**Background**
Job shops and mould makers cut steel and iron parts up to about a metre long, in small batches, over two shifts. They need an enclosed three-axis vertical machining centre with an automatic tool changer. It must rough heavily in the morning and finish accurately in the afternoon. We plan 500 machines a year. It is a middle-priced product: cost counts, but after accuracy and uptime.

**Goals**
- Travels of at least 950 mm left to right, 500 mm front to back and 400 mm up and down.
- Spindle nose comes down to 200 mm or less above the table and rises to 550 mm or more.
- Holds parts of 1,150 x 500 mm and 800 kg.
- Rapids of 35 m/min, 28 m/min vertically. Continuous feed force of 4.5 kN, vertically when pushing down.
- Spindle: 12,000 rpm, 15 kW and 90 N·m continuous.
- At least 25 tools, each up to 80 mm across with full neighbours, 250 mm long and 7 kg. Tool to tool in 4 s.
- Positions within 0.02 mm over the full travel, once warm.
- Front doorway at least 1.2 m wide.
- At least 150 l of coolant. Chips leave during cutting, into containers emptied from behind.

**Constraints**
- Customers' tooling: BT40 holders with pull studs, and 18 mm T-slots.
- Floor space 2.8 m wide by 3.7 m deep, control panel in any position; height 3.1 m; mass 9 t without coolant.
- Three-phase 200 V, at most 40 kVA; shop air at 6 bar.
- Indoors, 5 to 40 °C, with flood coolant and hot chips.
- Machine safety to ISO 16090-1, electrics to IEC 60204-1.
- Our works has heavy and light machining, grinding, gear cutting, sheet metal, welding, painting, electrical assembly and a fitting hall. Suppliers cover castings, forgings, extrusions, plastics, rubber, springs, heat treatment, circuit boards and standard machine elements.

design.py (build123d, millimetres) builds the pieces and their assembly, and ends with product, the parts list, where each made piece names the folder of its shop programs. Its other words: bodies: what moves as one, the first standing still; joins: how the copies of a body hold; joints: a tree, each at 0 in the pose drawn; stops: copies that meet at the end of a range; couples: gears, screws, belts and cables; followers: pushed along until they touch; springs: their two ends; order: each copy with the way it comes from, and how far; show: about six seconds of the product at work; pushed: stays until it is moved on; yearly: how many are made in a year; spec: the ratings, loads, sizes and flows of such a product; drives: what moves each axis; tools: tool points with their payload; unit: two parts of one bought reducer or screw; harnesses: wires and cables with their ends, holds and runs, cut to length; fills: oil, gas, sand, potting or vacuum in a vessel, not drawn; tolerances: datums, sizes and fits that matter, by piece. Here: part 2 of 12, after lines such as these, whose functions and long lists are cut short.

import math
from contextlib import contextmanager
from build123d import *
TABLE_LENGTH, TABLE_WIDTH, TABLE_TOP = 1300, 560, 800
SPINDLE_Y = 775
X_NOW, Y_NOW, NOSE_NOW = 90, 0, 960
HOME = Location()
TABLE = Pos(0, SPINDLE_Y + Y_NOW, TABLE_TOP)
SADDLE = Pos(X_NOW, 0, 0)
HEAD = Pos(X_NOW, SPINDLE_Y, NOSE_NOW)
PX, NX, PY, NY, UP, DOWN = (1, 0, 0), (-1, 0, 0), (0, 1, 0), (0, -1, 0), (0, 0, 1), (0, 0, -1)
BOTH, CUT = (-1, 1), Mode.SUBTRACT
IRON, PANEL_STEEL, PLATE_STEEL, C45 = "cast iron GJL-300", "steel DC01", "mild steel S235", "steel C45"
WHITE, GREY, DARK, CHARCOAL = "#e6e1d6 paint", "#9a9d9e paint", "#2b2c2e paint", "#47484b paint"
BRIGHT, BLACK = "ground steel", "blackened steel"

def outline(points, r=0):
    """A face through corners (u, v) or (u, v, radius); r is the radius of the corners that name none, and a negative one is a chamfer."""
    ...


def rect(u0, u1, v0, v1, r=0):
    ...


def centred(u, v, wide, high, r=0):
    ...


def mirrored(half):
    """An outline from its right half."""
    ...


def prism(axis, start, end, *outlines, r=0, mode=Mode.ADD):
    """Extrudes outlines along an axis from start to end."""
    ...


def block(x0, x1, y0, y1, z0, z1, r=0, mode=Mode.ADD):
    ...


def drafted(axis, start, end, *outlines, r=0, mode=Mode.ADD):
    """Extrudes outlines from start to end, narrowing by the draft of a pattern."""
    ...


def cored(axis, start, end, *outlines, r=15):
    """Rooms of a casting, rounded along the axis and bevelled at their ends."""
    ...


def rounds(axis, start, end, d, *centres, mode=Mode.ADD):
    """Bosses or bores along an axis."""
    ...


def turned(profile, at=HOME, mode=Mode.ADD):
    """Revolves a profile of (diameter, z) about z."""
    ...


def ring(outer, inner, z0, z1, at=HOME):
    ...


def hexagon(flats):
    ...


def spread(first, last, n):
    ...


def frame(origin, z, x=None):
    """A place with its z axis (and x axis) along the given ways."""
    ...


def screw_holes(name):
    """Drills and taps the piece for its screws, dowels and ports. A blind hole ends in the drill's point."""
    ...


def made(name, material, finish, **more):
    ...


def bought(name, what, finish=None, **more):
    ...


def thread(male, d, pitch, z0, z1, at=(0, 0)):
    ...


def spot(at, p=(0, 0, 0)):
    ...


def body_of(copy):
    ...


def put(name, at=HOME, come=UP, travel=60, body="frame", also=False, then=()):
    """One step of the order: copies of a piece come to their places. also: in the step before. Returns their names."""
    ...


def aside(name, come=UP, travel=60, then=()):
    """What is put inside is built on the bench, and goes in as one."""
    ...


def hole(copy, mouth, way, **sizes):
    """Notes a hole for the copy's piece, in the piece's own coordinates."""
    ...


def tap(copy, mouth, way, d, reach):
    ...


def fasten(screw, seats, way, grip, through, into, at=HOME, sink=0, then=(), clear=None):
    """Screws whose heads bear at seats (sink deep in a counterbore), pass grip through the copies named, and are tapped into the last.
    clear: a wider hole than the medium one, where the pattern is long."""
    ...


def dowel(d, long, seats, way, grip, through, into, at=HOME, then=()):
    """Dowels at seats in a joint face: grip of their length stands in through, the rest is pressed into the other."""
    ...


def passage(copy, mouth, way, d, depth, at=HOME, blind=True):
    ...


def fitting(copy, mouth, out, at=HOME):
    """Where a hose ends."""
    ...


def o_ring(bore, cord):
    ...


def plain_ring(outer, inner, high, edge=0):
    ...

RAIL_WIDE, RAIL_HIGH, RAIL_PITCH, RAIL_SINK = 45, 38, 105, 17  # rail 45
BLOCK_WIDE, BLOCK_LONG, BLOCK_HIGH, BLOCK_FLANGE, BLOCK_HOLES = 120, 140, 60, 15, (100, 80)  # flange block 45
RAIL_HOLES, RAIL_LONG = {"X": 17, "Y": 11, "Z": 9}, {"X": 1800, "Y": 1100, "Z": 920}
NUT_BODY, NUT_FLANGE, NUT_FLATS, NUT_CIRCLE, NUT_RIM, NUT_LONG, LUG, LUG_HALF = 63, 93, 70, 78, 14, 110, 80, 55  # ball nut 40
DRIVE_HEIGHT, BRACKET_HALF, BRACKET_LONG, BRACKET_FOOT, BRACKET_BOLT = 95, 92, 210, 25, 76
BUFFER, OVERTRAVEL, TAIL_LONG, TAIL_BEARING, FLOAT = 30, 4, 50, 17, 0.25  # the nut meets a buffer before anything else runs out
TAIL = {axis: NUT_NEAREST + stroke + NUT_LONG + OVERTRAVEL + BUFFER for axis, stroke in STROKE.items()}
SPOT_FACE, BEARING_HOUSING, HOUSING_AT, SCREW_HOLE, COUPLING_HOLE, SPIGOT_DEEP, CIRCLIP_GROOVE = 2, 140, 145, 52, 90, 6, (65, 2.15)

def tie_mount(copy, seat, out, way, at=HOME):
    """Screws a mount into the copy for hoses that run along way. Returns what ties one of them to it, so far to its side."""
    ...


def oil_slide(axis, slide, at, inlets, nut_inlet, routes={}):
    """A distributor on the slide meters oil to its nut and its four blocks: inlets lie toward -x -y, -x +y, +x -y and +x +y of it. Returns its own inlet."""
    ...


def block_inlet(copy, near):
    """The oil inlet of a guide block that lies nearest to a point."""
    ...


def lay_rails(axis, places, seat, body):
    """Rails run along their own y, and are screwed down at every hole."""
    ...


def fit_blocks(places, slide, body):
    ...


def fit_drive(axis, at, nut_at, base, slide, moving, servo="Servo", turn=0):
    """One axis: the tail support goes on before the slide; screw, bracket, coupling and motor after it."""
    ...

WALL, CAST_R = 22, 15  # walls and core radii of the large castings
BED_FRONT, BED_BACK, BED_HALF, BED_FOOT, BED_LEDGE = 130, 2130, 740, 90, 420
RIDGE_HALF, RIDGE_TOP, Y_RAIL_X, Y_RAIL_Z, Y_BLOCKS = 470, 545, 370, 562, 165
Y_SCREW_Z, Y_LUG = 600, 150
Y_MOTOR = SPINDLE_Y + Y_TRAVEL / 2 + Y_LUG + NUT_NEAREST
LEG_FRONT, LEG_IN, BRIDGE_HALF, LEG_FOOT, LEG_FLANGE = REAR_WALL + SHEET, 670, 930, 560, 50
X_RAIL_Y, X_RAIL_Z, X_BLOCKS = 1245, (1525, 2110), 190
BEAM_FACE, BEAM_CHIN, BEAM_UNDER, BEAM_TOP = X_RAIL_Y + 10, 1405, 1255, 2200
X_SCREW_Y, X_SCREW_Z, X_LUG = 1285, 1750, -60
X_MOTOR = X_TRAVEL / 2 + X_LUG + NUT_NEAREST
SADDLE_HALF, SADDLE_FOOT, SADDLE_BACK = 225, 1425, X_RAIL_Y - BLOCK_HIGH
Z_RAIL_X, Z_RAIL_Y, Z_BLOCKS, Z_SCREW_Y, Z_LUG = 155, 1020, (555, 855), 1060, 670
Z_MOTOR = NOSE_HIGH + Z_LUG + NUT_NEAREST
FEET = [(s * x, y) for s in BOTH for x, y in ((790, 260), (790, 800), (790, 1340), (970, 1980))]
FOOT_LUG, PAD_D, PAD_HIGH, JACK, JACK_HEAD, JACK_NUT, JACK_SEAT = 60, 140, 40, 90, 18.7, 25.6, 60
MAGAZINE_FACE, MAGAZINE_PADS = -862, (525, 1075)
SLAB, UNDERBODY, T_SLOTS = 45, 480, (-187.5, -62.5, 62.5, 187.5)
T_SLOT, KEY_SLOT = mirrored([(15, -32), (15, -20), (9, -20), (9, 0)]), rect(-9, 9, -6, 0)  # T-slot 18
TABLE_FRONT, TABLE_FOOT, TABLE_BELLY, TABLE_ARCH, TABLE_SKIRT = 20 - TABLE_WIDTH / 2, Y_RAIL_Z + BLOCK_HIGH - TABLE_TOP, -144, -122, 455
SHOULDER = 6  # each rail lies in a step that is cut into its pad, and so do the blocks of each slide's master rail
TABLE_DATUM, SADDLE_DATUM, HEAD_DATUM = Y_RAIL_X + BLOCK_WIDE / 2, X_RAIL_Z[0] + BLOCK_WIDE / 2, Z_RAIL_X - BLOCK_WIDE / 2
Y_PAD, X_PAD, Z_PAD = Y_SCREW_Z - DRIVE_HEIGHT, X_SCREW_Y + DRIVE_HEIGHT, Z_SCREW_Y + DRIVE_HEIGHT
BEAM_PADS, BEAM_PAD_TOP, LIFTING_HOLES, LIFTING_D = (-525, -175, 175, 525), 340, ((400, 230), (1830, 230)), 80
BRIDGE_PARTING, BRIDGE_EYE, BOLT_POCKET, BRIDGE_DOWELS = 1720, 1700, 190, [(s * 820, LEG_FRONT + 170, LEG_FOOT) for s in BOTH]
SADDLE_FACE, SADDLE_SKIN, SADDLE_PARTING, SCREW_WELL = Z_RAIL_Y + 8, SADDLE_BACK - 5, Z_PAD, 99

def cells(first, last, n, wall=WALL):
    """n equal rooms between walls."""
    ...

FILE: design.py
def bed_form():
    floor, front, back = Y_PAD - 8, BED_FRONT + 3, BED_BACK - 3
    with BuildPart() as p:
        drafted("Z", BED_FOOT, RIDGE_TOP, rect(-BED_HALF - 5, BED_HALF + 5, front, back, 20))
        prism("Y", BED_FRONT, BED_BACK, mirrored([(BED_HALF + 10, BED_FOOT), (BED_HALF + 10, BED_LEDGE), (RIDGE_HALF + 1, BED_LEDGE, 8), (RIDGE_HALF - 2, RIDGE_TOP, 10),
                                                  (280, RIDGE_TOP, 10), (240, floor, CAST_R)]), mode=Mode.INTERSECT)
        drafted("Z", BED_FOOT, LEG_FOOT, *[rect(s * (LEG_IN - 5), s * (BRIDGE_HALF + 8), LEG_FRONT - 6, BED_BACK + 1, 20) for s in BOTH])  # seats of the bridge
        drafted("Z", RIDGE_TOP, Y_RAIL_Z + SHOULDER, *[centred(s * Y_RAIL_X - 3, SPINDLE_Y, 80, RAIL_LONG["Y"] + 20, 5) for s in BOTH])
        drafted("Z", floor, Y_PAD, rect(-100, 100, Y_MOTOR - BRACKET_LONG, Y_MOTOR, 10), centred(0, Y_MOTOR - TAIL["Y"] - TAIL_LONG / 2, 200, 70, 10))
        prism("X", MAGAZINE_FACE, 10 - BED_HALF, *[[(y + u, v, r) for u, v, r in mirrored([(76, BED_FOOT, 0), (70, 400, CAST_R)])] for y in MAGAZINE_PADS])
        for face, inward in ((BED_FRONT, 1), (BED_BACK, -1)):  # pads of the guard beams
            prism("Y", face, face + 12 * inward, *[[(x + u, v, r) for u, v, r in mirrored([(35, BED_FOOT, 0), (30, BEAM_PAD_TOP, 10)])] for x in BEAM_PADS])
        drafted("Z", BED_FOOT, BED_FOOT + FOOT_LUG + SPOT_FACE, *[centred(x - math.copysign(10, x), y, 100, 110, 10) for x, y in FEET])
    return p.part


BED_BAYS, WAY_ROOM, SEAT_ROOM = cells(BED_FRONT + 8, BED_BACK - 8, 5), Y_PAD - 3, LEG_FOOT - 65  # the rooms along the bed; their roofs under the ways and the bridge's seats


def bed_cores():
    """The rooms between the ribs, each with a window in the sole."""
    deck, sole, floor = 28, BED_FOOT + 20, Y_PAD - 8
    bays = [(11, 240, floor - deck), (262, RIDGE_HALF - WALL, WAY_ROOM), (RIDGE_HALF, BED_HALF - WALL, BED_LEDGE - deck)]
    rooms = [(s * x0, s * x1, *ys, top) for s in BOTH for x0, x1, top in bays for ys in BED_BAYS]
    rooms += [(s * BED_HALF, s * (BRIDGE_HALF - WALL), LEG_FRONT + WALL, BED_BACK - WALL - 5, SEAT_ROOM) for s in BOTH]
    rooms += [(-BED_HALF - 2, MAGAZINE_FACE + 42, y - 45, y + 45, 375) for y in MAGAZINE_PADS]
    with BuildPart() as p:
        for top in sorted({room[4] for room in rooms}):
            cored("Z", sole, top, *[rect(*room[:4]) for room in rooms if room[4] == top])
        prism("Z", BED_FOOT, sole, *[centred((x0 + x1) / 2, (y0 + y1) / 2, round(0.7 * abs(x1 - x0)), round(0.75 * (y1 - y0)), 20) for x0, x1, y0, y1, _ in rooms])
    return p.part


def rail_step(middle):
    """From a rail's shoulder to beyond the far edge of its pad."""
    return middle - RAIL_WIDE / 2, middle + RAIL_WIDE + 5


@made("Bed", IRON, CHARCOAL, threads=[thread(False, 30, 3.5, BED_FOOT + FOOT_LUG, BED_FOOT, foot) for foot in FEET])
def make_bed():
    with BuildPart() as p:
        add(bed_form())
        prism("Y", BED_FRONT, LEG_FRONT, *[rect(*rail_step(s * Y_RAIL_X), Y_RAIL_Z, Y_RAIL_Z + SHOULDER) for s in BOTH], mode=CUT)
        rounds("Z", BED_FOOT, BED_FOOT + FOOT_LUG, 30, *FEET, mode=CUT)  # M30
        rounds("Z", BED_FOOT + FOOT_LUG, BED_FOOT + FOOT_LUG + SPOT_FACE, JACK_SEAT, *FEET, mode=CUT)
        rounds("X", -BRIDGE_HALF - 10, BRIDGE_HALF + 10, LIFTING_D, *LIFTING_HOLES, mode=CUT)
        screw_holes("Bed")
        add(bed_cores(), mode=CUT)
    return p.part


def table_form():
    half, deep, skirt = TABLE_LENGTH / 2, TABLE_WIDTH / 2, TABLE_FOOT - 19
    with BuildPart() as p:
        block(-half, half, -deep, deep, -SLAB, 0)
        prism("Y", TABLE_FRONT, deep, mirrored([(99, TABLE_ARCH, 10), (100, TABLE_BELLY, 6), (289, TABLE_BELLY, 10), (290, TABLE_FOOT), (TABLE_SKIRT, TABLE_FOOT), (TABLE_SKIRT + 1, skirt, 3),
                                                (UNDERBODY - 3, skirt, 3), (UNDERBODY, -SLAB)]))
        prism("Y", TABLE_FRONT, deep, [(TABLE_DATUM - 4, TABLE_FOOT), (TABLE_DATUM - 3, TABLE_FOOT - SHOULDER), (TABLE_SKIRT + 1, TABLE_FOOT - SHOULDER), (TABLE_SKIRT + 1, TABLE_FOOT)])
        for y in (TABLE_FRONT + 4, -WALL / 2, deep - 20 - WALL):  # gussets under the overhangs
            drafted("Z", -SLAB, -110, rect(15 - half, half - 15, y, y + WALL))
        prism("Y", -deep, deep, *[[(s * UNDERBODY, -110), (s * half, -SLAB - 2), (s * half, -110)] for s in BOTH], mode=CUT)
        prism("Y", Y_LUG - LUG, Y_LUG, mirrored([(LUG_HALF, Y_SCREW_Z - TABLE_TOP - 50, 20), (LUG_HALF + 3, TABLE_ARCH)]))
    return p.part


def table_cores():
    """Ten rooms under the slab, in rows that windows join from front to back."""
    top = -SLAB - 17
    rooms = [rect(-80, 80, TABLE_ARCH + 15, top, CAST_R), *[rect(s * a, s * b, z, top, CAST_R) for s in BOTH for a, b, z in ((96, 275, TABLE_ARCH + 4), (295, 456, TABLE_FOOT + 32))]]
    with BuildPart() as p:
        for y0, y1 in cells(TABLE_FRONT, TABLE_WIDTH / 2, 2, 25):
            cored("Y", y0, y1, *rooms)
        prism("Y", TABLE_FRONT, TABLE_WIDTH / 2, *[rect(s * a, s * b, -98, -74, 11) for s in BOTH for a, b in ((8, 44), (108, 258), (316, 416))])
    return p.part


@made("Table", IRON, BRIGHT)
def make_table():
    half, deep = TABLE_LENGTH / 2, TABLE_WIDTH / 2
    with BuildPart() as p:
        add(table_form())
        add(table_cores(), mode=CUT)
        prism("Y", -deep, deep, rect(Y_RAIL_X, TABLE_DATUM, TABLE_FOOT - SHOULDER, TABLE_FOOT), mode=CUT)
        rounds("Y", Y_LUG - LUG, Y_LUG, NUT_BODY, (0, Y_SCREW_Z - TABLE_TOP), mode=CUT)  # nut housing 40
        prism("X", -half, half, *[[(y + u, v) for u, v in T_SLOT] for y in T_SLOTS], KEY_SLOT, mode=CUT)
        prism("Y", -deep, deep, KEY_SLOT, mode=CUT)
        screw_holes("Table")
    return p.part


BEAM_RECESS, BEAM_CREST, BEAM_KNEE, TIE_RELIEF = X_PAD + 10, 1750, 1700, (55, 405, BEAM_TOP - 4)
BRACE_PAD, BRACE_X, BRACE_Z = BEAM_RECESS - 10, (-920, -810), (1645, 1905)  # the pad for the magazine's brace
TRANSIT_SEAT, SCALE_PAD = (843, BEAM_FACE + 34, 1992), rect(110, 370, 1645, 1675, 5)
LEG_BAYS, BEAM_ROOM = cells(LEG_FRONT, BED_BACK, 2, 30), BEAM_FACE + 35


def bridge_form():
    portal = mirrored([(LEG_IN, BEAM_UNDER, 30), (LEG_IN, LEG_FOOT - 20), (BRIDGE_HALF, LEG_FOOT - 20), (BRIDGE_HALF, BEAM_TOP + 20)])
    with BuildPart() as p:
        for end in (BEAM_FACE, BED_BACK):
            drafted("Y", BRIDGE_PARTING, end, portal)
        prism("X", -BRIDGE_HALF - 1, BRIDGE_HALF + 1,
              [(BEAM_FACE, BEAM_CHIN, 8), (LEG_FRONT, BEAM_UNDER + 5), (LEG_FRONT, LEG_FOOT), (BED_BACK, LEG_FOOT), (BED_BACK, BEAM_KNEE, 40), (BEAM_CREST, BEAM_TOP), (BEAM_FACE, BEAM_TOP),
               (BEAM_FACE, 2040, 8), (BEAM_FACE + 40, 2030, 8), (BEAM_FACE + 40, 1960, 10), (BEAM_RECESS, 1925, CAST_R), (BEAM_RECESS, 1625, CAST_R), (BEAM_FACE, 1595, 10)], mode=Mode.INTERSECT)
        drafted("Y", BEAM_FACE, X_RAIL_Y - SHOULDER, *[centred(0, z, RAIL_LONG["X"], 2 * RAIL_WIDE, 5) for z in X_RAIL_Z])
        drafted("Y", BEAM_RECESS, X_PAD, centred(X_MOTOR - BRACKET_LONG / 2, X_SCREW_Z, BRACKET_LONG, 210, 10), centred(X_MOTOR - TAIL["X"] - TAIL_LONG / 2, X_SCREW_Z, 70, 210, 10), SCALE_PAD)
        drafted("Y", BEAM_RECESS, BRACE_PAD, rect(*BRACE_X, *BRACE_Z, 10))
        drafted("Y", BEAM_FACE + 40, TRANSIT_SEAT[1], centred(*TRANSIT_SEAT[::2], 74, 44, 5))
    return p.part


def bridge_cores():
    """Four rooms in the beam; in each leg a box with a window behind, over two pockets for the bolts."""
    front, under, top, inner, roof = BEAM_ROOM, BEAM_UNDER + WALL + 5, BEAM_TOP - WALL, LEG_IN + 28, LEG_FOOT + LEG_FLANGE + BOLT_POCKET
    room = [(front, BEAM_CHIN + 10), (LEG_FRONT + 5, under), (BED_BACK - WALL, under), (BED_BACK - WALL, BEAM_KNEE - 8), (BEAM_CREST - 11, top), (front, top), (front, 2075),
            (front + 35, 2050), (front + 35, 1982), (BEAM_RECESS + WALL, 1948), (BEAM_RECESS + WALL, 1607), (front, 1580)]
    with BuildPart() as p:
        for x0, x1 in cells(5 - BRIDGE_HALF, BRIDGE_HALF - 5, 4):
            cored("X", x0, x1, room)
            prism("Y", BEAM_CREST, BED_BACK, centred((x0 + x1) / 2, 1450, 280, 240, 40), centred((x0 + x1) / 2, 1950, 280, 260, 40))
        rounds("X", -BRIDGE_HALF, BRIDGE_HALF, 300, (BRIDGE_PARTING, BRIDGE_EYE))  # through the ribs; takes the lifting bar
        cored("Y", LEG_FRONT + 30, BED_BACK - WALL, *[rect(s * inner, s * (BRIDGE_HALF - 26), roof + WALL, BEAM_UNDER) for s in BOTH])
        prism("Y", BED_BACK - WALL, BED_BACK, *[centred(s * (LEG_IN + BRIDGE_HALF) / 2, (roof + WALL + BEAM_UNDER) / 2, 140, 300, 40) for s in BOTH])
        for s in BOTH:
            prism("X", s * inner, s * BRIDGE_HALF, *[rect(*ys, LEG_FOOT + LEG_FLANGE + SHOULDER, roof, CAST_R) for ys in LEG_BAYS])
    return p.part


BOLT_SEATS, BOLT_SEAT_END = [rect(y0 + CAST_R + 5, y1 - CAST_R - 5, LEG_FOOT + LEG_FLANGE, LEG_FOOT + LEG_FLANGE + 50, 16) for y0, y1 in LEG_BAYS], LEG_IN + 60


@made("Bridge", IRON, WHITE)
def make_bridge():
    with BuildPart() as p:
        add(bridge_form())
        prism("X", -BRIDGE_HALF, BRIDGE_HALF, *[rect(X_RAIL_Y - SHOULDER, X_RAIL_Y, *rail_step(z)) for z in X_RAIL_Z], mode=CUT)
        add(bridge_cores(), mode=CUT)
        for s in BOTH:
            prism("X", s * BOLT_SEAT_END, s * BRIDGE_HALF, *BOLT_SEATS, mode=CUT)
        prism("Y", BEAM_FACE, BED_BACK, rect(*TIE_RELIEF, BEAM_TOP), mode=CUT)  # room for the ties under the chain tray
        screw_holes("Bridge")
    return p.part


Z_SEATS = [(SADDLE_FOOT, Z_MOTOR - TAIL["Z"] + 5), (Z_MOTOR - BRACKET_LONG - 5, Z_MOTOR)]


def saddle_form():
    with BuildPart() as p:
        block(-SADDLE_HALF, SADDLE_HALF, SADDLE_FACE, SADDLE_PARTING, SADDLE_FOOT, Z_MOTOR)
        prism("Z", SADDLE_FOOT, Z_MOTOR, mirrored([(SADDLE_HALF + 41, SADDLE_PARTING), (SADDLE_HALF + 40, SADDLE_SKIN, 3)]))
        drafted("Y", SADDLE_SKIN, SADDLE_PARTING, *[rect(s * (SADDLE_HALF + 10), s * 2 * SADDLE_HALF, X_RAIL_Z[1] + 76, 2 * Z_MOTOR, 20) for s in BOTH], mode=CUT)
        drafted("Y", SADDLE_SKIN, SADDLE_BACK, *[centred(0, z, 2 * X_BLOCKS + BLOCK_LONG, BLOCK_WIDE + 20, 10) for z in X_RAIL_Z])
        drafted("Y", SADDLE_SKIN, SADDLE_BACK + SHOULDER, centred(0, SADDLE_DATUM + 9, 2 * X_BLOCKS + BLOCK_LONG, 24, 5))
        prism("Z", SADDLE_FOOT, Z_MOTOR, *[[(s * Z_RAIL_X - 3 + u, v) for u, v in mirrored([(36, SADDLE_FACE), (35, Z_RAIL_Y - SHOULDER)])] for s in BOTH])
        prism("Z", SADDLE_FOOT, Z_MOTOR, mirrored([(SCREW_WELL + 3, SADDLE_FACE), (SCREW_WELL, Z_PAD - SHOULDER, 4)]), mode=CUT)
        prism("X", X_LUG - LUG, X_LUG, [(SADDLE_SKIN, X_SCREW_Z - 75), (X_SCREW_Y + 50, X_SCREW_Z - LUG_HALF, 20), (X_SCREW_Y + 50, X_SCREW_Z + LUG_HALF, 20), (SADDLE_SKIN, X_SCREW_Z + 75)])
    return p.part


def saddle_cores():
    with BuildPart() as p:
        for s in BOTH:
            prism("X", s * (SCREW_WELL + 19), s * SADDLE_HALF, *[rect(SADDLE_FACE + 32, Z_PAD - 5, *zs, CAST_R) for zs in cells(SADDLE_FOOT, Z_MOTOR, 4, 17)])
    return p.part


@made("Saddle", IRON, WHITE)
def make_saddle():
    with BuildPart() as p:
        add(saddle_form())
        add(saddle_cores(), mode=CUT)
        prism("X", -2 * SADDLE_HALF, 2 * SADDLE_HALF, rect(SADDLE_BACK, SADDLE_BACK + SHOULDER, X_RAIL_Z[0], SADDLE_DATUM), mode=CUT)
        prism("Z", SADDLE_FOOT, Z_MOTOR, *[rect(*rail_step(s * Z_RAIL_X), Z_RAIL_Y - SHOULDER, Z_RAIL_Y) for s in BOTH], mode=CUT)
        prism("Y", Z_PAD - SHOULDER, Z_PAD, *[rect(-BRACKET_HALF - 2, BRACKET_HALF + 2, *zs) for zs in Z_SEATS], mode=CUT)
        rounds("X", X_LUG - LUG, X_LUG, NUT_BODY, (X_SCREW_Y, X_SCREW_Z), mode=CUT)  # nut housing 40
        screw_holes("Saddle")
    return p.part


TRANSIT_PAD = (64, 35, 10)


@made("Transit pad", PLATE_STEEL, "steel")
def make_transit_pad():  # the brackets that lock the slides for transport bear on these
    with BuildPart() as p:
        prism("Z", 0, TRANSIT_PAD[2], centred(0, 0, *TRANSIT_PAD[:2]))
        screw_holes("Transit pad")
    return p.part


def transit_pad(casting, at):
    fasten("Cap screw M6x20", [(s * 18, 4, TRANSIT_PAD[2]) for s in BOTH], DOWN, TRANSIT_PAD[2], put("Transit pad", at, NY, 20, body_of(casting)), casting, at)


Y_DRIVE = frame((0, Y_MOTOR, Y_SCREW_Z), NY, PX)
X_DRIVE = frame((X_MOTOR, X_SCREW_Y, X_SCREW_Z), NX, DOWN)
Z_DRIVE = frame((X_NOW, Z_SCREW_Y, Z_MOTOR), DOWN, PX)

pads = put("Foundation pad", [Pos(x, y, 0) for x, y in FEET])
with aside("bed", UP, 100):
    bed = put("Bed")
    put("Jack nut", [Pos(x, y, BED_FOOT - JACK_NUT) for x, y in FEET], DOWN)
    jacks = put("Jack bolt", [frame((x, y, PAD_HIGH - 2 + JACK_HEAD), DOWN) for x, y in FEET], DOWN, JACK + 10)

lay_rails("Y", [Pos(s * Y_RAIL_X, SPINDLE_Y, Y_RAIL_Z) for s in BOTH], bed, "frame")
with fit_drive("Y", Y_DRIVE, Y_MOTOR - SPINDLE_Y - Y_NOW - Y_LUG, bed, "Table-1", "table"), aside("table", PY, 850):
    table = put("Table", TABLE, body="table")
    for x in (-160, 255):
        transit_pad(table, TABLE * frame((x, TABLE_FRONT, TABLE_BELLY + 10), NY))
    blocks = fit_blocks([Pos(i * Y_RAIL_X, SPINDLE_Y + Y_NOW + j * Y_BLOCKS, Y_RAIL_Z) for i in BOTH for j in BOTH], table, "table")
    crossing = Y_LUG - LUG - 20  # the left blocks' tubes pass between the nut's lug and the tail support
    hold = tie_mount(table, (-150, crossing, TABLE_BELLY), DOWN, NX, TABLE)
    table_oil = oil_slide("Y", table, TABLE * frame((190, crossing, TABLE_BELLY), DOWN, PX), [block_inlet(blocks[k], spot(TABLE)) for k in (1, 0, 3, 2)],
                          fitting("Y nut-1", (NUT_FLANGE / 2, Y_LUG + NUT_RIM / 2, Y_SCREW_Z - TABLE_TOP), PX, TABLE), {0: [hold(4, 10)], 1: [hold(4, -10)]})

bridge = put("Bridge", HOME, UP, 300)
for z in X_RAIL_Z:  # for the clamps that push the rail against its shoulder while it is screwed down
    for x in spread(-790, 790, 11):
        tap(bridge, (x, X_RAIL_Y, z + 33), PY, 8, 12)
for s in BOTH:
    fasten("Cap screw M24x90", [(s * x, y, LEG_FOOT + LEG_FLANGE) for x in (760, 880) for y in (LEG_FRONT + 90, BED_BACK - 90)], DOWN, LEG_FLANGE, bridge, bed)
for s, seat in zip(BOTH, BRIDGE_DOWELS):  # the bridge is squared to the Y rails and bolted; then both are reamed together from the bolt pockets
    dowel(16, 60, [seat], DOWN, 25, None, bed, then=[(0, 0, 40), (s * 200, 0, 0)])
    hole(bridge, seat, UP, d=16, depth=LEG_FLANGE, reamed=True)
transit_pad(bridge, frame(TRANSIT_SEAT, NY))
lay_rails("X", [frame((0, X_RAIL_Y, z), NY, UP) for z in X_RAIL_Z], bridge, "frame")
with fit_drive("X", X_DRIVE, X_MOTOR - X_NOW - X_LUG, bridge, "Saddle-1", "saddle", turn=180), aside("saddle", PX, 1150):
    saddle = put("Saddle", SADDLE, body="saddle")
    blocks = fit_blocks([frame((X_NOW + s * X_BLOCKS, X_RAIL_Y, z), NY, UP) for s in BOTH for z in X_RAIL_Z], saddle, "saddle")
    at = SADDLE * frame((0, SADDLE_SKIN, X_SCREW_Z + 170), PY, NX)
    inlets = [block_inlet(blocks[k], spot(at, (2 * X_BLOCKS * (k == 0), 0, 0))) for k in (2, 3, 0, 1)]  # the lower left tube goes round the nut's lug
    saddle_oil = [tie_mount(saddle, (0, SADDLE_SKIN, X_RAIL_Z[1] + 85), PY, DOWN, SADDLE)(6),
                  oil_slide("X", saddle, at, inlets, fitting("X nut-1", (X_LUG + NUT_RIM / 2, X_SCREW_Y, X_SCREW_Z + NUT_FLANGE / 2), UP, SADDLE))]


# ======================================================================== Headstock and motor spindle (z from the nose
GAUGE, TAPER_LONG, KEY_WIDE, KEY_DEEP, KEY_SPAN, NOSE_D = 44.45, 65.4, 15.9, 8, (23.5, 43), 88.9  # BT40 spindle
TAPER_END = GAUGE - TAPER_LONG * 7 / 24
HOUSING_D, HOUSING_FOOT, FLANGE_D, FLANGE_AT, FLANGE_JOINT, FLANGE_CIRCLE, JACKET_D = 195, 30, 256, 208, 233, 234, 210
STOCK_R, STOCK_HALF, STOCK_FOOT, STOCK_TOP, PLATE_HALF, PLATE_FACE, PLATE_FOOT, PLATE_TOP = 132, 135, 248, 600, 215, 135, Z_BLOCKS[0] - 80, 930
STOCK_BACK, NUT_Y = Z_RAIL_Y - BLOCK_HIGH - SPINDLE_Y, Z_SCREW_Y - SPINDLE_Y
STOCK_PARTING, TIE_PAD, LUG_ROOT, SLING_HOLE = STOCK_BACK - 10, (STOCK_HALF + 2, 95, 400), 70, (40, (80, STOCK_TOP + 90))
PLATE_PADS = [((-75, 50), (720, PLATE_TOP - 5)), *[((s * 145, s * (PLATE_HALF + 2)), (PLATE_FOOT + 2, PLATE_TOP - 5)) for s in BOTH]]
DATUM_RIBS = [(z - BLOCK_WIDE / 2, z + BLOCK_WIDE / 2) for z in Z_BLOCKS]
FRONT_BORE, FRONT_D, FRONT_WIDE, FRONT_AT = 70, 110, 20, (40, 150)  # bearing 7014
REAR_BORE, REAR_D, REAR_WIDE, REAR_AT = 55, 90, 18, (520, 548)  # bearing 7011
FRONT_END, REAR_END, FRONT_GAP, REAR_GAP = FRONT_AT[1] + FRONT_WIDE, REAR_AT[1] + REAR_WIDE, FRONT_AT[1] - FRONT_AT[0] - FRONT_WIDE, REAR_AT[1] - REAR_AT[0] - REAR_WIDE
FRONT_THREAD, REAR_THREAD, K5 = (FRONT_END + 1, FRONT_END + 25), (REAR_END + 1, REAR_END + 24), 0.01
ROTOR_SEAT, SLEEVE_D, ROTOR_D, STATOR_D, CORE, END_TURNS, SIGNAL_SEAT, SIGNAL_D = 64, 78, 110, 180, (285, 455), 40, 50, 82
SLEEVE, SLEEVE_LAND, SLEEVE_SHRINK, UPPER_SEAT, OIL_CHAMBER = (CORE[0] - 20, CORE[1] + 46), 22, 0.04, ROTOR_SEAT - 0.8, ROTOR_SEAT + 0.2
CHAMBER, SEAT_RAMP, RELEASE_PORT = (SLEEVE[0] + SLEEVE_LAND, SLEEVE[1] - SLEEVE_LAND), 3, CORE[1] + 17
SHAFT_TOP, SPRING_BORE, SPRING_SEAT, SPRING_TOP, BAR_D, BAR_HEAD, BAR_TOP = 615, 36, 190, 570, 16, (178, 186), 660
CASE_D, CASE_FOOT, CASE_TOP, CYLINDER_D, PISTON_D, PISTON_AT, PISTON_TOP, CYLINDER_TOP, LID_TOP = 120, 505, 620, 182, 80, 702, 727, 737, 753
RELEASE, KNOCK_OUT, PISTON_GAP, ROD_D, ROD_TOP, TARGET_D, TARGET_TOP, TARGET_RIM = 8, 0.5, 5, 30, LID_TOP + 16, 56, BAR_TOP - 4, 4
CYLINDER_FLOOR = PISTON_AT - RELEASE - PISTON_GAP
JACKET_SEALS, PISTON_SEAL, ROD_SEAL, LID_SEAL, SPIGOT_SEAL, SEAL_GROOVE = (CORE[0] - 12, CORE[1] + 12), 715, 682, CYLINDER_TOP + 8, CYLINDER_TOP - 4.4, 4.8
CHANNELS, CHANNEL_DEEP, JACKET_PORTS = cells(CORE[0] - 4, CORE[1] + 4, 6, 4), 5, (-42, -34)
CROSSOVERS = [(sum(JACKET_PORTS) / 2 + 180 * (k % 2 == 0), below[1], above[0]) for k, (below, above) in enumerate(zip(CHANNELS, CHANNELS[1:]))]
JET, JET_IN, FEED_R, FEED_Z, PURGE_Z, DRAIN_Z, LEAD_HOLE = 1.2, 8, 75, FLANGE_AT + 13, 14.5, 26, (25, (0, -75))
STUD_FACE = TAPER_LONG  # BT40 pull stud: neck 10, knob 15 from 28 to 35 above this face
GRIPPER_BORE, COLLET_MOUTH, COLLET_LIP, COLLET_BORE, COLLET_THREAD, FINGERS, FINGER_ROOT, FINGER_SLIT = 25, 87, 10.6, 16.5, 18, 6, 155, 1.5
GRIPPER_D, COLLET_RAMP, COLLET_SEAT = GRIPPER_BORE - 0.1, [(GRIPPER_BORE, 88.5), (32, 86.5)], STUD_FACE + 25.8
COLLET_LEAD_IN, COLLET_TAPPED, COLLET_SHOULDER = 16, 19, COLLET_SEAT + (COLLET_BORE - COLLET_LIP) / 2
EJECTOR_D, BAR_FOOT, BAR_THREAD = 12, STUD_FACE + 35 + RELEASE - KNOCK_OUT, (BAR_HEAD[0] - 16, BAR_HEAD[0] - 3)
HOLDER_FLANGE, GROOVE_AT, GROOVE_ROOT = 63, -16.6, 53
ALLOY_STEEL = "alloy steel 42CrMo4"


def headstock_form():
    face = PLATE_FACE + 5
    with BuildPart() as p:
        rounds("Z", STOCK_FOOT, STOCK_TOP, 2 * STOCK_R)
        prism("Z", STOCK_FOOT, STOCK_TOP, mirrored([(STOCK_R, 0), (STOCK_HALF + 0.5, STOCK_PARTING)]))
        prism("X", -PLATE_HALF, PLATE_HALF, [(-STOCK_R, STOCK_TOP), (-STOCK_R, STOCK_TOP - 6), (STOCK_PARTING, STOCK_TOP)], mode=CUT)  # draft
        drafted("Y", STOCK_PARTING, face, rect(-STOCK_HALF - 3, STOCK_HALF + 3, STOCK_FOOT - 10, STOCK_FOOT + 10, 4))  # drip edge
        for end in (face, STOCK_BACK):
            drafted("Y", STOCK_PARTING, end, rect(-PLATE_HALF - 4, PLATE_HALF + 4, PLATE_FOOT, PLATE_TOP, CAST_R))
        drafted("Y", face, PLATE_FACE, *[rect(*xs, *zs, 14) for xs, zs in PLATE_PADS])
        with BuildPart():  # gussets
            prism("Z", STOCK_TOP - 10, PLATE_TOP, *[[(s * 112, 0), (s * 128, 0), (s * 131, face), (s * 109, face)] for s in BOTH])
            prism("X", -STOCK_HALF, STOCK_HALF, [(0, STOCK_TOP - 10), (face, STOCK_TOP - 10), (face, PLATE_TOP - 20), (face - 20, PLATE_TOP - 22, 8)], mode=Mode.INTERSECT)
        x, y, z = TIE_PAD
        prism("X", STOCK_R - 10, x, [(y - 25, z - 13, 5), (STOCK_PARTING, z - 15), (STOCK_PARTING, z + 15), (y - 25, z + 13, 5)])
        prism("Z", Z_LUG - LUG, Z_LUG, mirrored([(LUG_ROOT, STOCK_BACK), (LUG_ROOT, STOCK_BACK + 8), (LUG_HALF, NUT_Y + 50, 20)]))
    return p.part


@made("Headstock", IRON, WHITE)
def make_headstock():
    with BuildPart() as p:
        add(headstock_form())
        prism("Y", STOCK_BACK, STOCK_BACK + SHOULDER, *[rect(LUG_ROOT, HEAD_DATUM, *zs) for zs in DATUM_RIBS])
        rounds("X", -STOCK_HALF, STOCK_HALF, *SLING_HOLE, mode=CUT)
        rounds("Z", Z_LUG - LUG, Z_LUG, NUT_BODY, (0, NUT_Y), mode=CUT)  # nut housing 40
        turned([(0, STOCK_FOOT), (JACKET_D + 4, STOCK_FOOT), (JACKET_D, STOCK_FOOT + 2), (JACKET_D, STOCK_TOP), (0, STOCK_TOP)], mode=CUT)
        screw_holes("Headstock")
    return p.part


@made("Spindle shaft", "case-hardening steel 20MnCr5", BRIGHT, threads=[thread(True, FRONT_BORE, 2, *FRONT_THREAD), thread(True, REAR_BORE, 2, *REAR_THREAD)])
def make_spindle_shaft():
    def seat(d, shoulder, threaded):
        start, end = threaded
        return [(d + K5, shoulder), (d + K5, start - 4), (d - 3, start - 4), (d - 3, start), (d, start), (d, end, -1.4)]

    with BuildPart() as p:
        turned([(GAUGE, 0), (NOSE_D, 0, -1), (NOSE_D, HOUSING_FOOT, -0.5), (82, HOUSING_FOOT), (82, FRONT_AT[0], -0.5), *seat(FRONT_BORE, FRONT_AT[0], FRONT_THREAD),
                (FRONT_BORE - 3, FRONT_THREAD[1]), (FRONT_BORE - 3, SLEEVE[0]), (ROTOR_SEAT, SLEEVE[0]), (ROTOR_SEAT, CHAMBER[0]), (UPPER_SEAT, CHAMBER[0]),
                (UPPER_SEAT, SLEEVE[1]), (ROTOR_SEAT - 2, SLEEVE[1]), (ROTOR_SEAT - 2, REAR_AT[0]),
                *seat(REAR_BORE, REAR_AT[0], REAR_THREAD), (SIGNAL_SEAT, REAR_THREAD[1]), (SIGNAL_SEAT, SHAFT_TOP, -1), (SPRING_BORE, SHAFT_TOP), (SPRING_BORE, SPRING_SEAT),
                (GRIPPER_BORE, SPRING_SEAT), *COLLET_RAMP, (COLLET_RAMP[1][0], 74), (TAPER_END, 74), (TAPER_END, TAPER_LONG)])
        block(-50, 50, -KEY_WIDE / 2, KEY_WIDE / 2, 0, KEY_DEEP, mode=CUT)
        screw_holes("Spindle shaft")
    return p.part


@made("Drive key", ALLOY_STEEL, BLACK)
def make_drive_key():
    with BuildPart() as p:
        block(*KEY_SPAN, -KEY_WIDE / 2, KEY_WIDE / 2, -KEY_DEEP, KEY_DEEP, r=1)
        screw_holes("Drive key")
    return p.part


@bought("Front bearing outer", "angular contact spindle bearing 7014 P4, ceramic balls", BRIGHT, grams=350)
def make_front_bearing_outer():
    return plain_ring(FRONT_D, 85.1, FRONT_WIDE, 1)


@bought("Front bearing inner", "angular contact spindle bearing 7014 P4, ceramic balls", BRIGHT, grams=230)
def make_front_bearing_inner():
    return plain_ring(85, FRONT_BORE, FRONT_WIDE, 1)


@bought("Rear bearing outer", "angular contact spindle bearing 7011 P4, ceramic balls", BRIGHT, grams=230)
def make_rear_bearing_outer():
    return plain_ring(REAR_D, 68.1, REAR_WIDE, 1)


@bought("Rear bearing inner", "angular contact spindle bearing 7011 P4, ceramic balls", BRIGHT, grams=150)
def make_rear_bearing_inner():
    return plain_ring(68, REAR_BORE, REAR_WIDE, 1)


@made("Inner collar", ALLOY_STEEL, BRIGHT)
def make_inner_collar():
    return plain_ring(82, FRONT_BORE + 0.05, FRONT_GAP, 0.5)


@made("Rear spacer", ALLOY_STEEL, BRIGHT)
def make_rear_spacer():
    return plain_ring(65, REAR_BORE + 0.05, REAR_GAP, 0.5)


def jet_ring(name, outer, face, bore, long, grooves):
    """A spacer between outer rings. Oil and air come round its grooves to jets that point at the balls."""
    with BuildPart() as p:
        turned([(bore, 1), (face, 1), (face, 0), (outer - 0.04, 0, -0.5), (outer - 0.04, long, -0.5), (face, long), (face, long - 1), (bore, long - 1)])
        for z in grooves:
            turned(rect(outer - 3, outer, z - 2, z + 2), mode=CUT)
        screw_holes(name)
    return p.part


@made("Outer collar", ALLOY_STEEL, BRIGHT)
def make_outer_collar():
    return jet_ring("Outer collar", FRONT_D, 96, 83, FRONT_GAP, (JET_IN, FRONT_GAP - JET_IN))


@made("Nozzle ring", ALLOY_STEEL, BRIGHT)
def make_nozzle_ring():
    return jet_ring("Nozzle ring", REAR_D, 78, 66, REAR_GAP, (REAR_GAP / 2,))


@bought("Front locknut", "precision locknut M70 x 2", BLACK, grams=450, threads=[thread(False, FRONT_BORE, 2, 0, 22)])
def make_front_locknut():
    with BuildPart() as p:
        turned([(FRONT_BORE, 0), (83, 0), (92, 4), (92, 22), (FRONT_BORE, 22)])
    return p.part


@bought("Rear locknut", "precision locknut M55 x 2", BLACK, grams=300, threads=[thread(False, REAR_BORE, 2, 0, 20)])
def make_rear_locknut():
    return plain_ring(75, REAR_BORE, 20)


@bought("Signal ring", "magnetic encoder ring 50 x 82, 256 teeth", BRIGHT, grams=330)
def make_signal_ring():
    with BuildPart() as p:
        bore, foot = SIGNAL_SEAT - 0.03, REAR_THREAD[1]  # shrunk on
        turned([(bore, foot, -0.6), (60, foot), (60, SHAFT_TOP - 10), (SIGNAL_D, SHAFT_TOP - 10), (SIGNAL_D, SHAFT_TOP), (bore, SHAFT_TOP)])
    return p.part


def barrel_sensor(d, long, nut):
    """Its face lies at z = 0, its lock nut from z = nut, its socket at the far end."""
    with BuildPart() as p:
        rounds("Z", 0, long, d)
        prism("Z", nut, nut + 4, hexagon(d + 5))
        rounds("Z", long - 6, long, d - 2, mode=CUT)
    return p.part


@bought("Encoder head", "gear-tooth encoder head M12 x 1, 5 V sine and cosine, thermistor lead, M12 8-pin socket", "nickel", grams=45, threads=[thread(True, 12, 1, 48, 0)])
def make_encoder_head():
    return barrel_sensor(12, 64, (CYLINDER_D - SIGNAL_D) / 2 - 0.3)


@bought("Clamp switch", "inductive proximity switch M8 x 1, 24 V PNP, M8 3-pin socket", "nickel", grams=18, threads=[thread(True, 8, 1, 31, 0)])
def make_clamp_switch():
    return barrel_sensor(8, 48, (CASE_D - TARGET_D) / 2 - 1)

@made("Front housing", C45, BLACK)
def make_front_housing():
    with BuildPart() as p:
        turned([(FRONT_D, HOUSING_FOOT, -1), (HOUSING_D, HOUSING_FOOT, -0.5), (HOUSING_D, FLANGE_AT), (FLANGE_D, FLANGE_AT, -0.5), (FLANGE_D, FLANGE_JOINT, -0.5),
                (STATOR_D - 0.04, FLANGE_JOINT), (STATOR_D - 0.04, FLANGE_JOINT + 6, -1), (100, FLANGE_JOINT + 6, -1), (100, FRONT_END), (FRONT_D, FRONT_END)])
        screw_holes("Front housing")
    return p.part


@made("Nose cap", C45, BLACK)
def make_nose_cap():
    with BuildPart() as p:
        gap, gutter = NOSE_D + 0.6, DRAIN_Z - 3
        turned([(gap, 4, -0.5), (HOUSING_D, 4, -4), (HOUSING_D, HOUSING_FOOT, -0.5), (FRONT_D - 0.04, HOUSING_FOOT), (FRONT_D - 0.04, FRONT_AT[0], -0.5), (98, FRONT_AT[0], -0.5), (98, gutter), (gap, gutter)])
        turned(rect(gap, 96, PURGE_Z - 2.5, PURGE_Z + 2.5), mode=CUT)  # the purge air spreads here, and leaves by the gap
        screw_holes("Nose cap")
    return p.part


@bought("Purge seal", "ORING 5x1.5")
def make_purge_seal():
    return o_ring(5, 1.5)


@made("Rear housing", C45, BRIGHT)
def make_rear_housing():
    with BuildPart() as p:
        turned([(STATOR_D, FLANGE_JOINT, -1), (FLANGE_D, FLANGE_JOINT, -0.5), (FLANGE_D, STOCK_FOOT, -0.5), (JACKET_D - 0.06, STOCK_FOOT), (JACKET_D - 0.06, STOCK_TOP - 4), (JACKET_D - 3, STOCK_TOP),
                (CASE_D, STOCK_TOP, -1), (CASE_D, CASE_FOOT), (STATOR_D - 4, CASE_FOOT), (STATOR_D - 4, CORE[1]), (STATOR_D, CORE[1])])
        for zs in CHANNELS:  # the cooling oil runs round both sides of each channel, and over a flat into the next
            turned(rect(JACKET_D - 2 * CHANNEL_DEEP, JACKET_D, *zs), mode=CUT)
        for angle, z0, z1 in CROSSOVERS:
            extrude(Rot(0, 0, angle) * Pos(0, 0, z0) * outline(centred(JACKET_D / 2, 0, 2 * CHANNEL_DEEP - 1, 80)), amount=z1 - z0, dir=UP, mode=CUT)
        for z in JACKET_SEALS:
            turned(rect(JACKET_D - 5, JACKET_D, z - 2, z + 2), mode=CUT)
        screw_holes("Rear housing")
    return p.part


@bought("Stator", "built-in spindle motor 22/18.5 kW, 15000 rpm, with winding thermistor", "copper", grams=24000)
def make_stator():
    with BuildPart() as p:
        turned(rect(ROTOR_D + 1, STATOR_D + 0.08, *CORE, -0.5))  # shrunk in
        turned(rect(120, 168, CORE[0] - END_TURNS, CORE[1] + END_TURNS, 8))
    return p.part


@bought("Rotor", "built-in spindle motor 22/18.5 kW, 15000 rpm, with winding thermistor", BRIGHT, grams=6500)
def make_rotor():
    with BuildPart() as p:
        turned(rect(SLEEVE_D - 0.06, ROTOR_D, *CORE, -1))  # shrunk on
        ring(ROTOR_D - 4, SLEEVE_D + 12, CORE[0] - 12, CORE[1] + 12)
    return p.part


@made("Rotor sleeve", ALLOY_STEEL, BRIGHT)
def make_rotor_sleeve():  # shrunk on two stepped lands; oil pumped in between them floats it, and pushes it off with the rotor
    lower, upper = ROTOR_SEAT - SLEEVE_SHRINK, UPPER_SEAT - SLEEVE_SHRINK
    with BuildPart() as p:
        turned([(lower, SLEEVE[0], -0.6), (SLEEVE_D + 8, SLEEVE[0], -0.5), (SLEEVE_D + 8, CORE[0], -0.5), (SLEEVE_D, CORE[0]), (SLEEVE_D, SLEEVE[1], -1), (upper, SLEEVE[1], -0.6),
                (upper, CHAMBER[1]), (OIL_CHAMBER, CHAMBER[1] - SEAT_RAMP), (OIL_CHAMBER, CHAMBER[0] + SEAT_RAMP), (lower, CHAMBER[0])])
        screw_holes("Rotor sleeve")
    return p.part


@made("Bearing case", C45, BRIGHT)
def make_bearing_case():
    with BuildPart() as p:
        turned([(70, CASE_FOOT, -0.5), (CASE_D - 0.04, CASE_FOOT, -1), (CASE_D - 0.04, STOCK_TOP), (CYLINDER_D, STOCK_TOP, -0.5), (CYLINDER_D, CASE_TOP, -0.5), (REAR_D, CASE_TOP, -1),
                (REAR_D, REAR_AT[0]), (80, REAR_AT[0]), (80, REAR_AT[0] - 5), (70, REAR_AT[0] - 5)])
        screw_holes("Bearing case")
    return p.part


@made("Drawbar", ALLOY_STEEL, BRIGHT, threads=[thread(True, BAR_D, 1.5, BAR_TOP - 40, BAR_TOP), thread(True, COLLET_THREAD, 1.5, *BAR_THREAD)])
def make_drawbar():  # its nose knocks the tool out of the taper; with no tool in the spindle, its head comes up against the springs
    (foot, top), (start, end), relief = BAR_HEAD, BAR_THREAD, COLLET_THREAD - 2.4
    with BuildPart() as p:
        turned([(5, BAR_FOOT), (EJECTOR_D, BAR_FOOT, -0.5), (EJECTOR_D, start), (COLLET_THREAD, start, -1), (COLLET_THREAD, end), (relief, end), (relief, foot),
                (GRIPPER_D, foot, -0.5), (GRIPPER_D, top, -0.5), (BAR_D, top), (BAR_D, BAR_TOP, -1), (5, BAR_TOP)])  # bored for the taper's air blow
    return p.part


SLIT_SAW, SLIT_FLOOR, SLIT_END = 40, 4.5, FINGER_ROOT + 7  # the slits run out in the saw's radius
COLLET_SLIT = [(SLIT_FLOOR, COLLET_MOUTH - 1), (SLIT_SAW, COLLET_MOUTH - 1), (SLIT_SAW, SLIT_END), (SLIT_FLOOR, SLIT_END, SLIT_SAW / 2)]


@made("Gripper collet", ALLOY_STEEL, BRIGHT, threads=[thread(False, COLLET_THREAD, 1.5, BAR_HEAD[0] - COLLET_TAPPED, BAR_HEAD[0])])
def make_gripper_collet():  # the shaft's bore keeps its fingers shut under the pull stud's knob; pushed down, they spring over the knob in the recess
    top, tapped = BAR_HEAD[0], BAR_HEAD[0] - COLLET_TAPPED
    with BuildPart() as p:
        turned([(COLLET_LEAD_IN, COLLET_MOUTH), (GRIPPER_D, COLLET_MOUTH, -0.5), (GRIPPER_D, COLLET_MOUTH + 6.5), (COLLET_BORE + 3, COLLET_MOUTH + 10), (COLLET_BORE + 3, FINGER_ROOT - 2),
                (GRIPPER_D, FINGER_ROOT + 4), (GRIPPER_D, top, -0.5), (COLLET_THREAD, top), (COLLET_THREAD, tapped), (COLLET_BORE, tapped), (COLLET_BORE, COLLET_SHOULDER),
                (COLLET_LIP, COLLET_SEAT), (COLLET_LIP, COLLET_SEAT - 1.5)])
        for k in range(FINGERS):
            extrude(Rot(0, 0, 360 * k / FINGERS) * (Plane.XZ * outline(COLLET_SLIT)), amount=FINGER_SLIT / 2, both=True, mode=CUT)
    return p.part


@bought("Disc spring stack", "disc spring stack 35.5 x 16.3, 76 nested pairs, 10 kN at 380 long, free length 420", BLACK, material="spring steel", grams=1900)
def make_disc_spring_stack():
    with BuildPart() as p:
        zs = spread(0, SPRING_TOP - SPRING_SEAT, 39)
        outside = [corner for a, b in zip(zs, zs[1:]) for corner in ((35.5, (a + b) / 2 - 1), (22, (a + b) / 2), (35.5, (a + b) / 2 + 1))]
        turned([(16.3, 0), (35.5, 0), *outside, (35.5, zs[-1]), (16.3, zs[-1])])
    return p.part


@made("Drawbar nut", ALLOY_STEEL, BLACK, threads=[thread(False, BAR_D, 1.5, TARGET_TOP - 28, TARGET_TOP)])
def make_drawbar_nut():
    with BuildPart() as p:
        body, rim, threaded = SPRING_BORE - 0.06, TARGET_TOP - TARGET_RIM, TARGET_TOP - 28  # its rim is the target of the clamp switches
        turned([(17, SPRING_TOP), (body, SPRING_TOP, -0.5), (body, rim), (TARGET_D, rim, -0.3), (TARGET_D, TARGET_TOP, -0.3), (BAR_D, TARGET_TOP), (BAR_D, threaded), (17, threaded)])
        screw_holes("Drawbar nut")
    return p.part


@made("Rear collar", C45, BRIGHT)
def make_rear_collar():
    with BuildPart() as p:
        turned(rect(84, REAR_D - 0.06, REAR_END, CASE_TOP - 0.5, -0.3))  # the rear pair floats as the shaft warms
        screw_holes("Rear collar")
    return p.part


@bought("Jacket seal", "ORING 205x3")
def make_jacket_seal():
    return o_ring(JACKET_D - 5, 3)


@bought("Piston seal", "ORING 74x3.5")
def make_piston_seal():
    return o_ring(PISTON_D - 6, 3.5)


@bought("Rod seal", "ORING 29x3.5")
def make_rod_seal():
    return o_ring(ROD_D - 1, 3.5)


def seal_groove(inner, z):
    turned(rect(inner, inner + 6, z - SEAL_GROOVE / 2, z + SEAL_GROOVE / 2), mode=CUT)


@made("Unclamp cylinder", C45, BLACK)
def make_unclamp_cylinder():
    with BuildPart() as p:
        ceiling = ROD_SEAL - 10
        turned([(70, CASE_TOP, -0.5), (CYLINDER_D, CASE_TOP, -0.5), (CYLINDER_D, CASE_TOP + 15, -0.5), (CASE_D, CASE_TOP + 15), (CASE_D, CYLINDER_TOP, -0.5), (PISTON_D + 1.4, CYLINDER_TOP),
                (PISTON_D, CYLINDER_TOP - 1.8), (PISTON_D, CYLINDER_FLOOR), (ROD_D, CYLINDER_FLOOR, -0.5), (ROD_D, ceiling, -0.5), (70, ceiling)])
        turned(rect(PISTON_D, PISTON_D + 2, CYLINDER_FLOOR + 1, CYLINDER_FLOOR + 7), mode=CUT)  # the return air comes in here
        seal_groove(ROD_D, ROD_SEAL)
        screw_holes("Unclamp cylinder")
    return p.part


@made("Unclamp piston", ALLOY_STEEL, BRIGHT)
def make_unclamp_piston():
    with BuildPart() as p:
        rod, skirt, foot = ROD_D - 0.06, PISTON_D - 0.08, BAR_TOP + PISTON_GAP
        turned([(5, foot), (rod - 2, foot), (rod, foot + 3), (rod, PISTON_AT), (44, PISTON_AT), (44, PISTON_AT + 2), (skirt, PISTON_AT + 2, -1), (skirt, PISTON_TOP, -1),
                (rod, PISTON_TOP), (rod, ROD_TOP - 3), (rod - 2, ROD_TOP), (5, ROD_TOP)])
        seal_groove(PISTON_D - 6, PISTON_SEAL)
        screw_holes("Unclamp piston")
    return p.part


@made("Cylinder lid", C45, BLACK)
def make_cylinder_lid():
    with BuildPart() as p:
        turned([(ROD_D, PISTON_TOP + 2, -0.5), (66, PISTON_TOP + 2), (66, PISTON_TOP), (PISTON_D - 0.06, PISTON_TOP, -0.5), (PISTON_D - 0.06, CYLINDER_TOP), (CASE_D, CYLINDER_TOP, -0.5),
                (CASE_D, LID_TOP, -1), (ROD_D, LID_TOP, -0.5)])
        seal_groove(ROD_D, LID_SEAL)
        seal_groove(PISTON_D - 6, SPIGOT_SEAL)
        screw_holes("Cylinder lid")
    return p.part


@bought("Tool holder", "BT40 collet chuck with pull stud and 16 mm end mill", BRIGHT, grams=1400)
def make_tool_holder():
    with BuildPart() as p:
        turned([(0, -120), (16, -120), (16, -75), (44, -75), (50, -70), (50, -50), (44, -50), (44, -27), (HOLDER_FLANGE, -27), (HOLDER_FLANGE, GROOVE_AT - 5), (GROOVE_ROOT, GROOVE_AT - 2.1),
                (GROOVE_ROOT, GROOVE_AT + 2.1), (HOLDER_FLANGE, GROOVE_AT + 5), (HOLDER_FLANGE, -2), (GAUGE, -2), (GAUGE, 0), (TAPER_END, STUD_FACE), (23, STUD_FACE), (23, STUD_FACE + 6),
                (10, STUD_FACE + 8), (10, STUD_FACE + 25.5), (15, STUD_FACE + 28), (15, STUD_FACE + 33), (12, STUD_FACE + 35), (0, STUD_FACE + 35)])
        prism("Z", -23, 0, *[rect(s * 22.6, s * 40, -8.05, 8.05) for s in BOTH], mode=CUT)
    return p.part


def on_head(z):
    return HEAD * Pos(0, 0, z)


def radial(angle, d, z):
    """The place on a round of the spindle whose z points outward."""
    return HEAD * Rot(0, 0, angle) * frame((d / 2, 0, z), PX)


def oil_jet(copy, angle, outer, z, at_d, face, way, depth):
    """From a jet ring's groove at z in to the diameter of the balls, and out through its face."""
    passage(copy, (0, 0, 0), DOWN, 2, (outer - 3 - at_d) / 2 + 0.5, radial(angle, outer - 3, z))
    passage(copy, (at_d / 2, 0, face), way, JET, depth, HEAD * Rot(0, 0, angle))


lay_rails("Z", [frame((X_NOW + s * Z_RAIL_X, Z_RAIL_Y, SADDLE_FOOT + RAIL_LONG["Z"] / 2), NY, PX) for s in BOTH], saddle, "saddle")
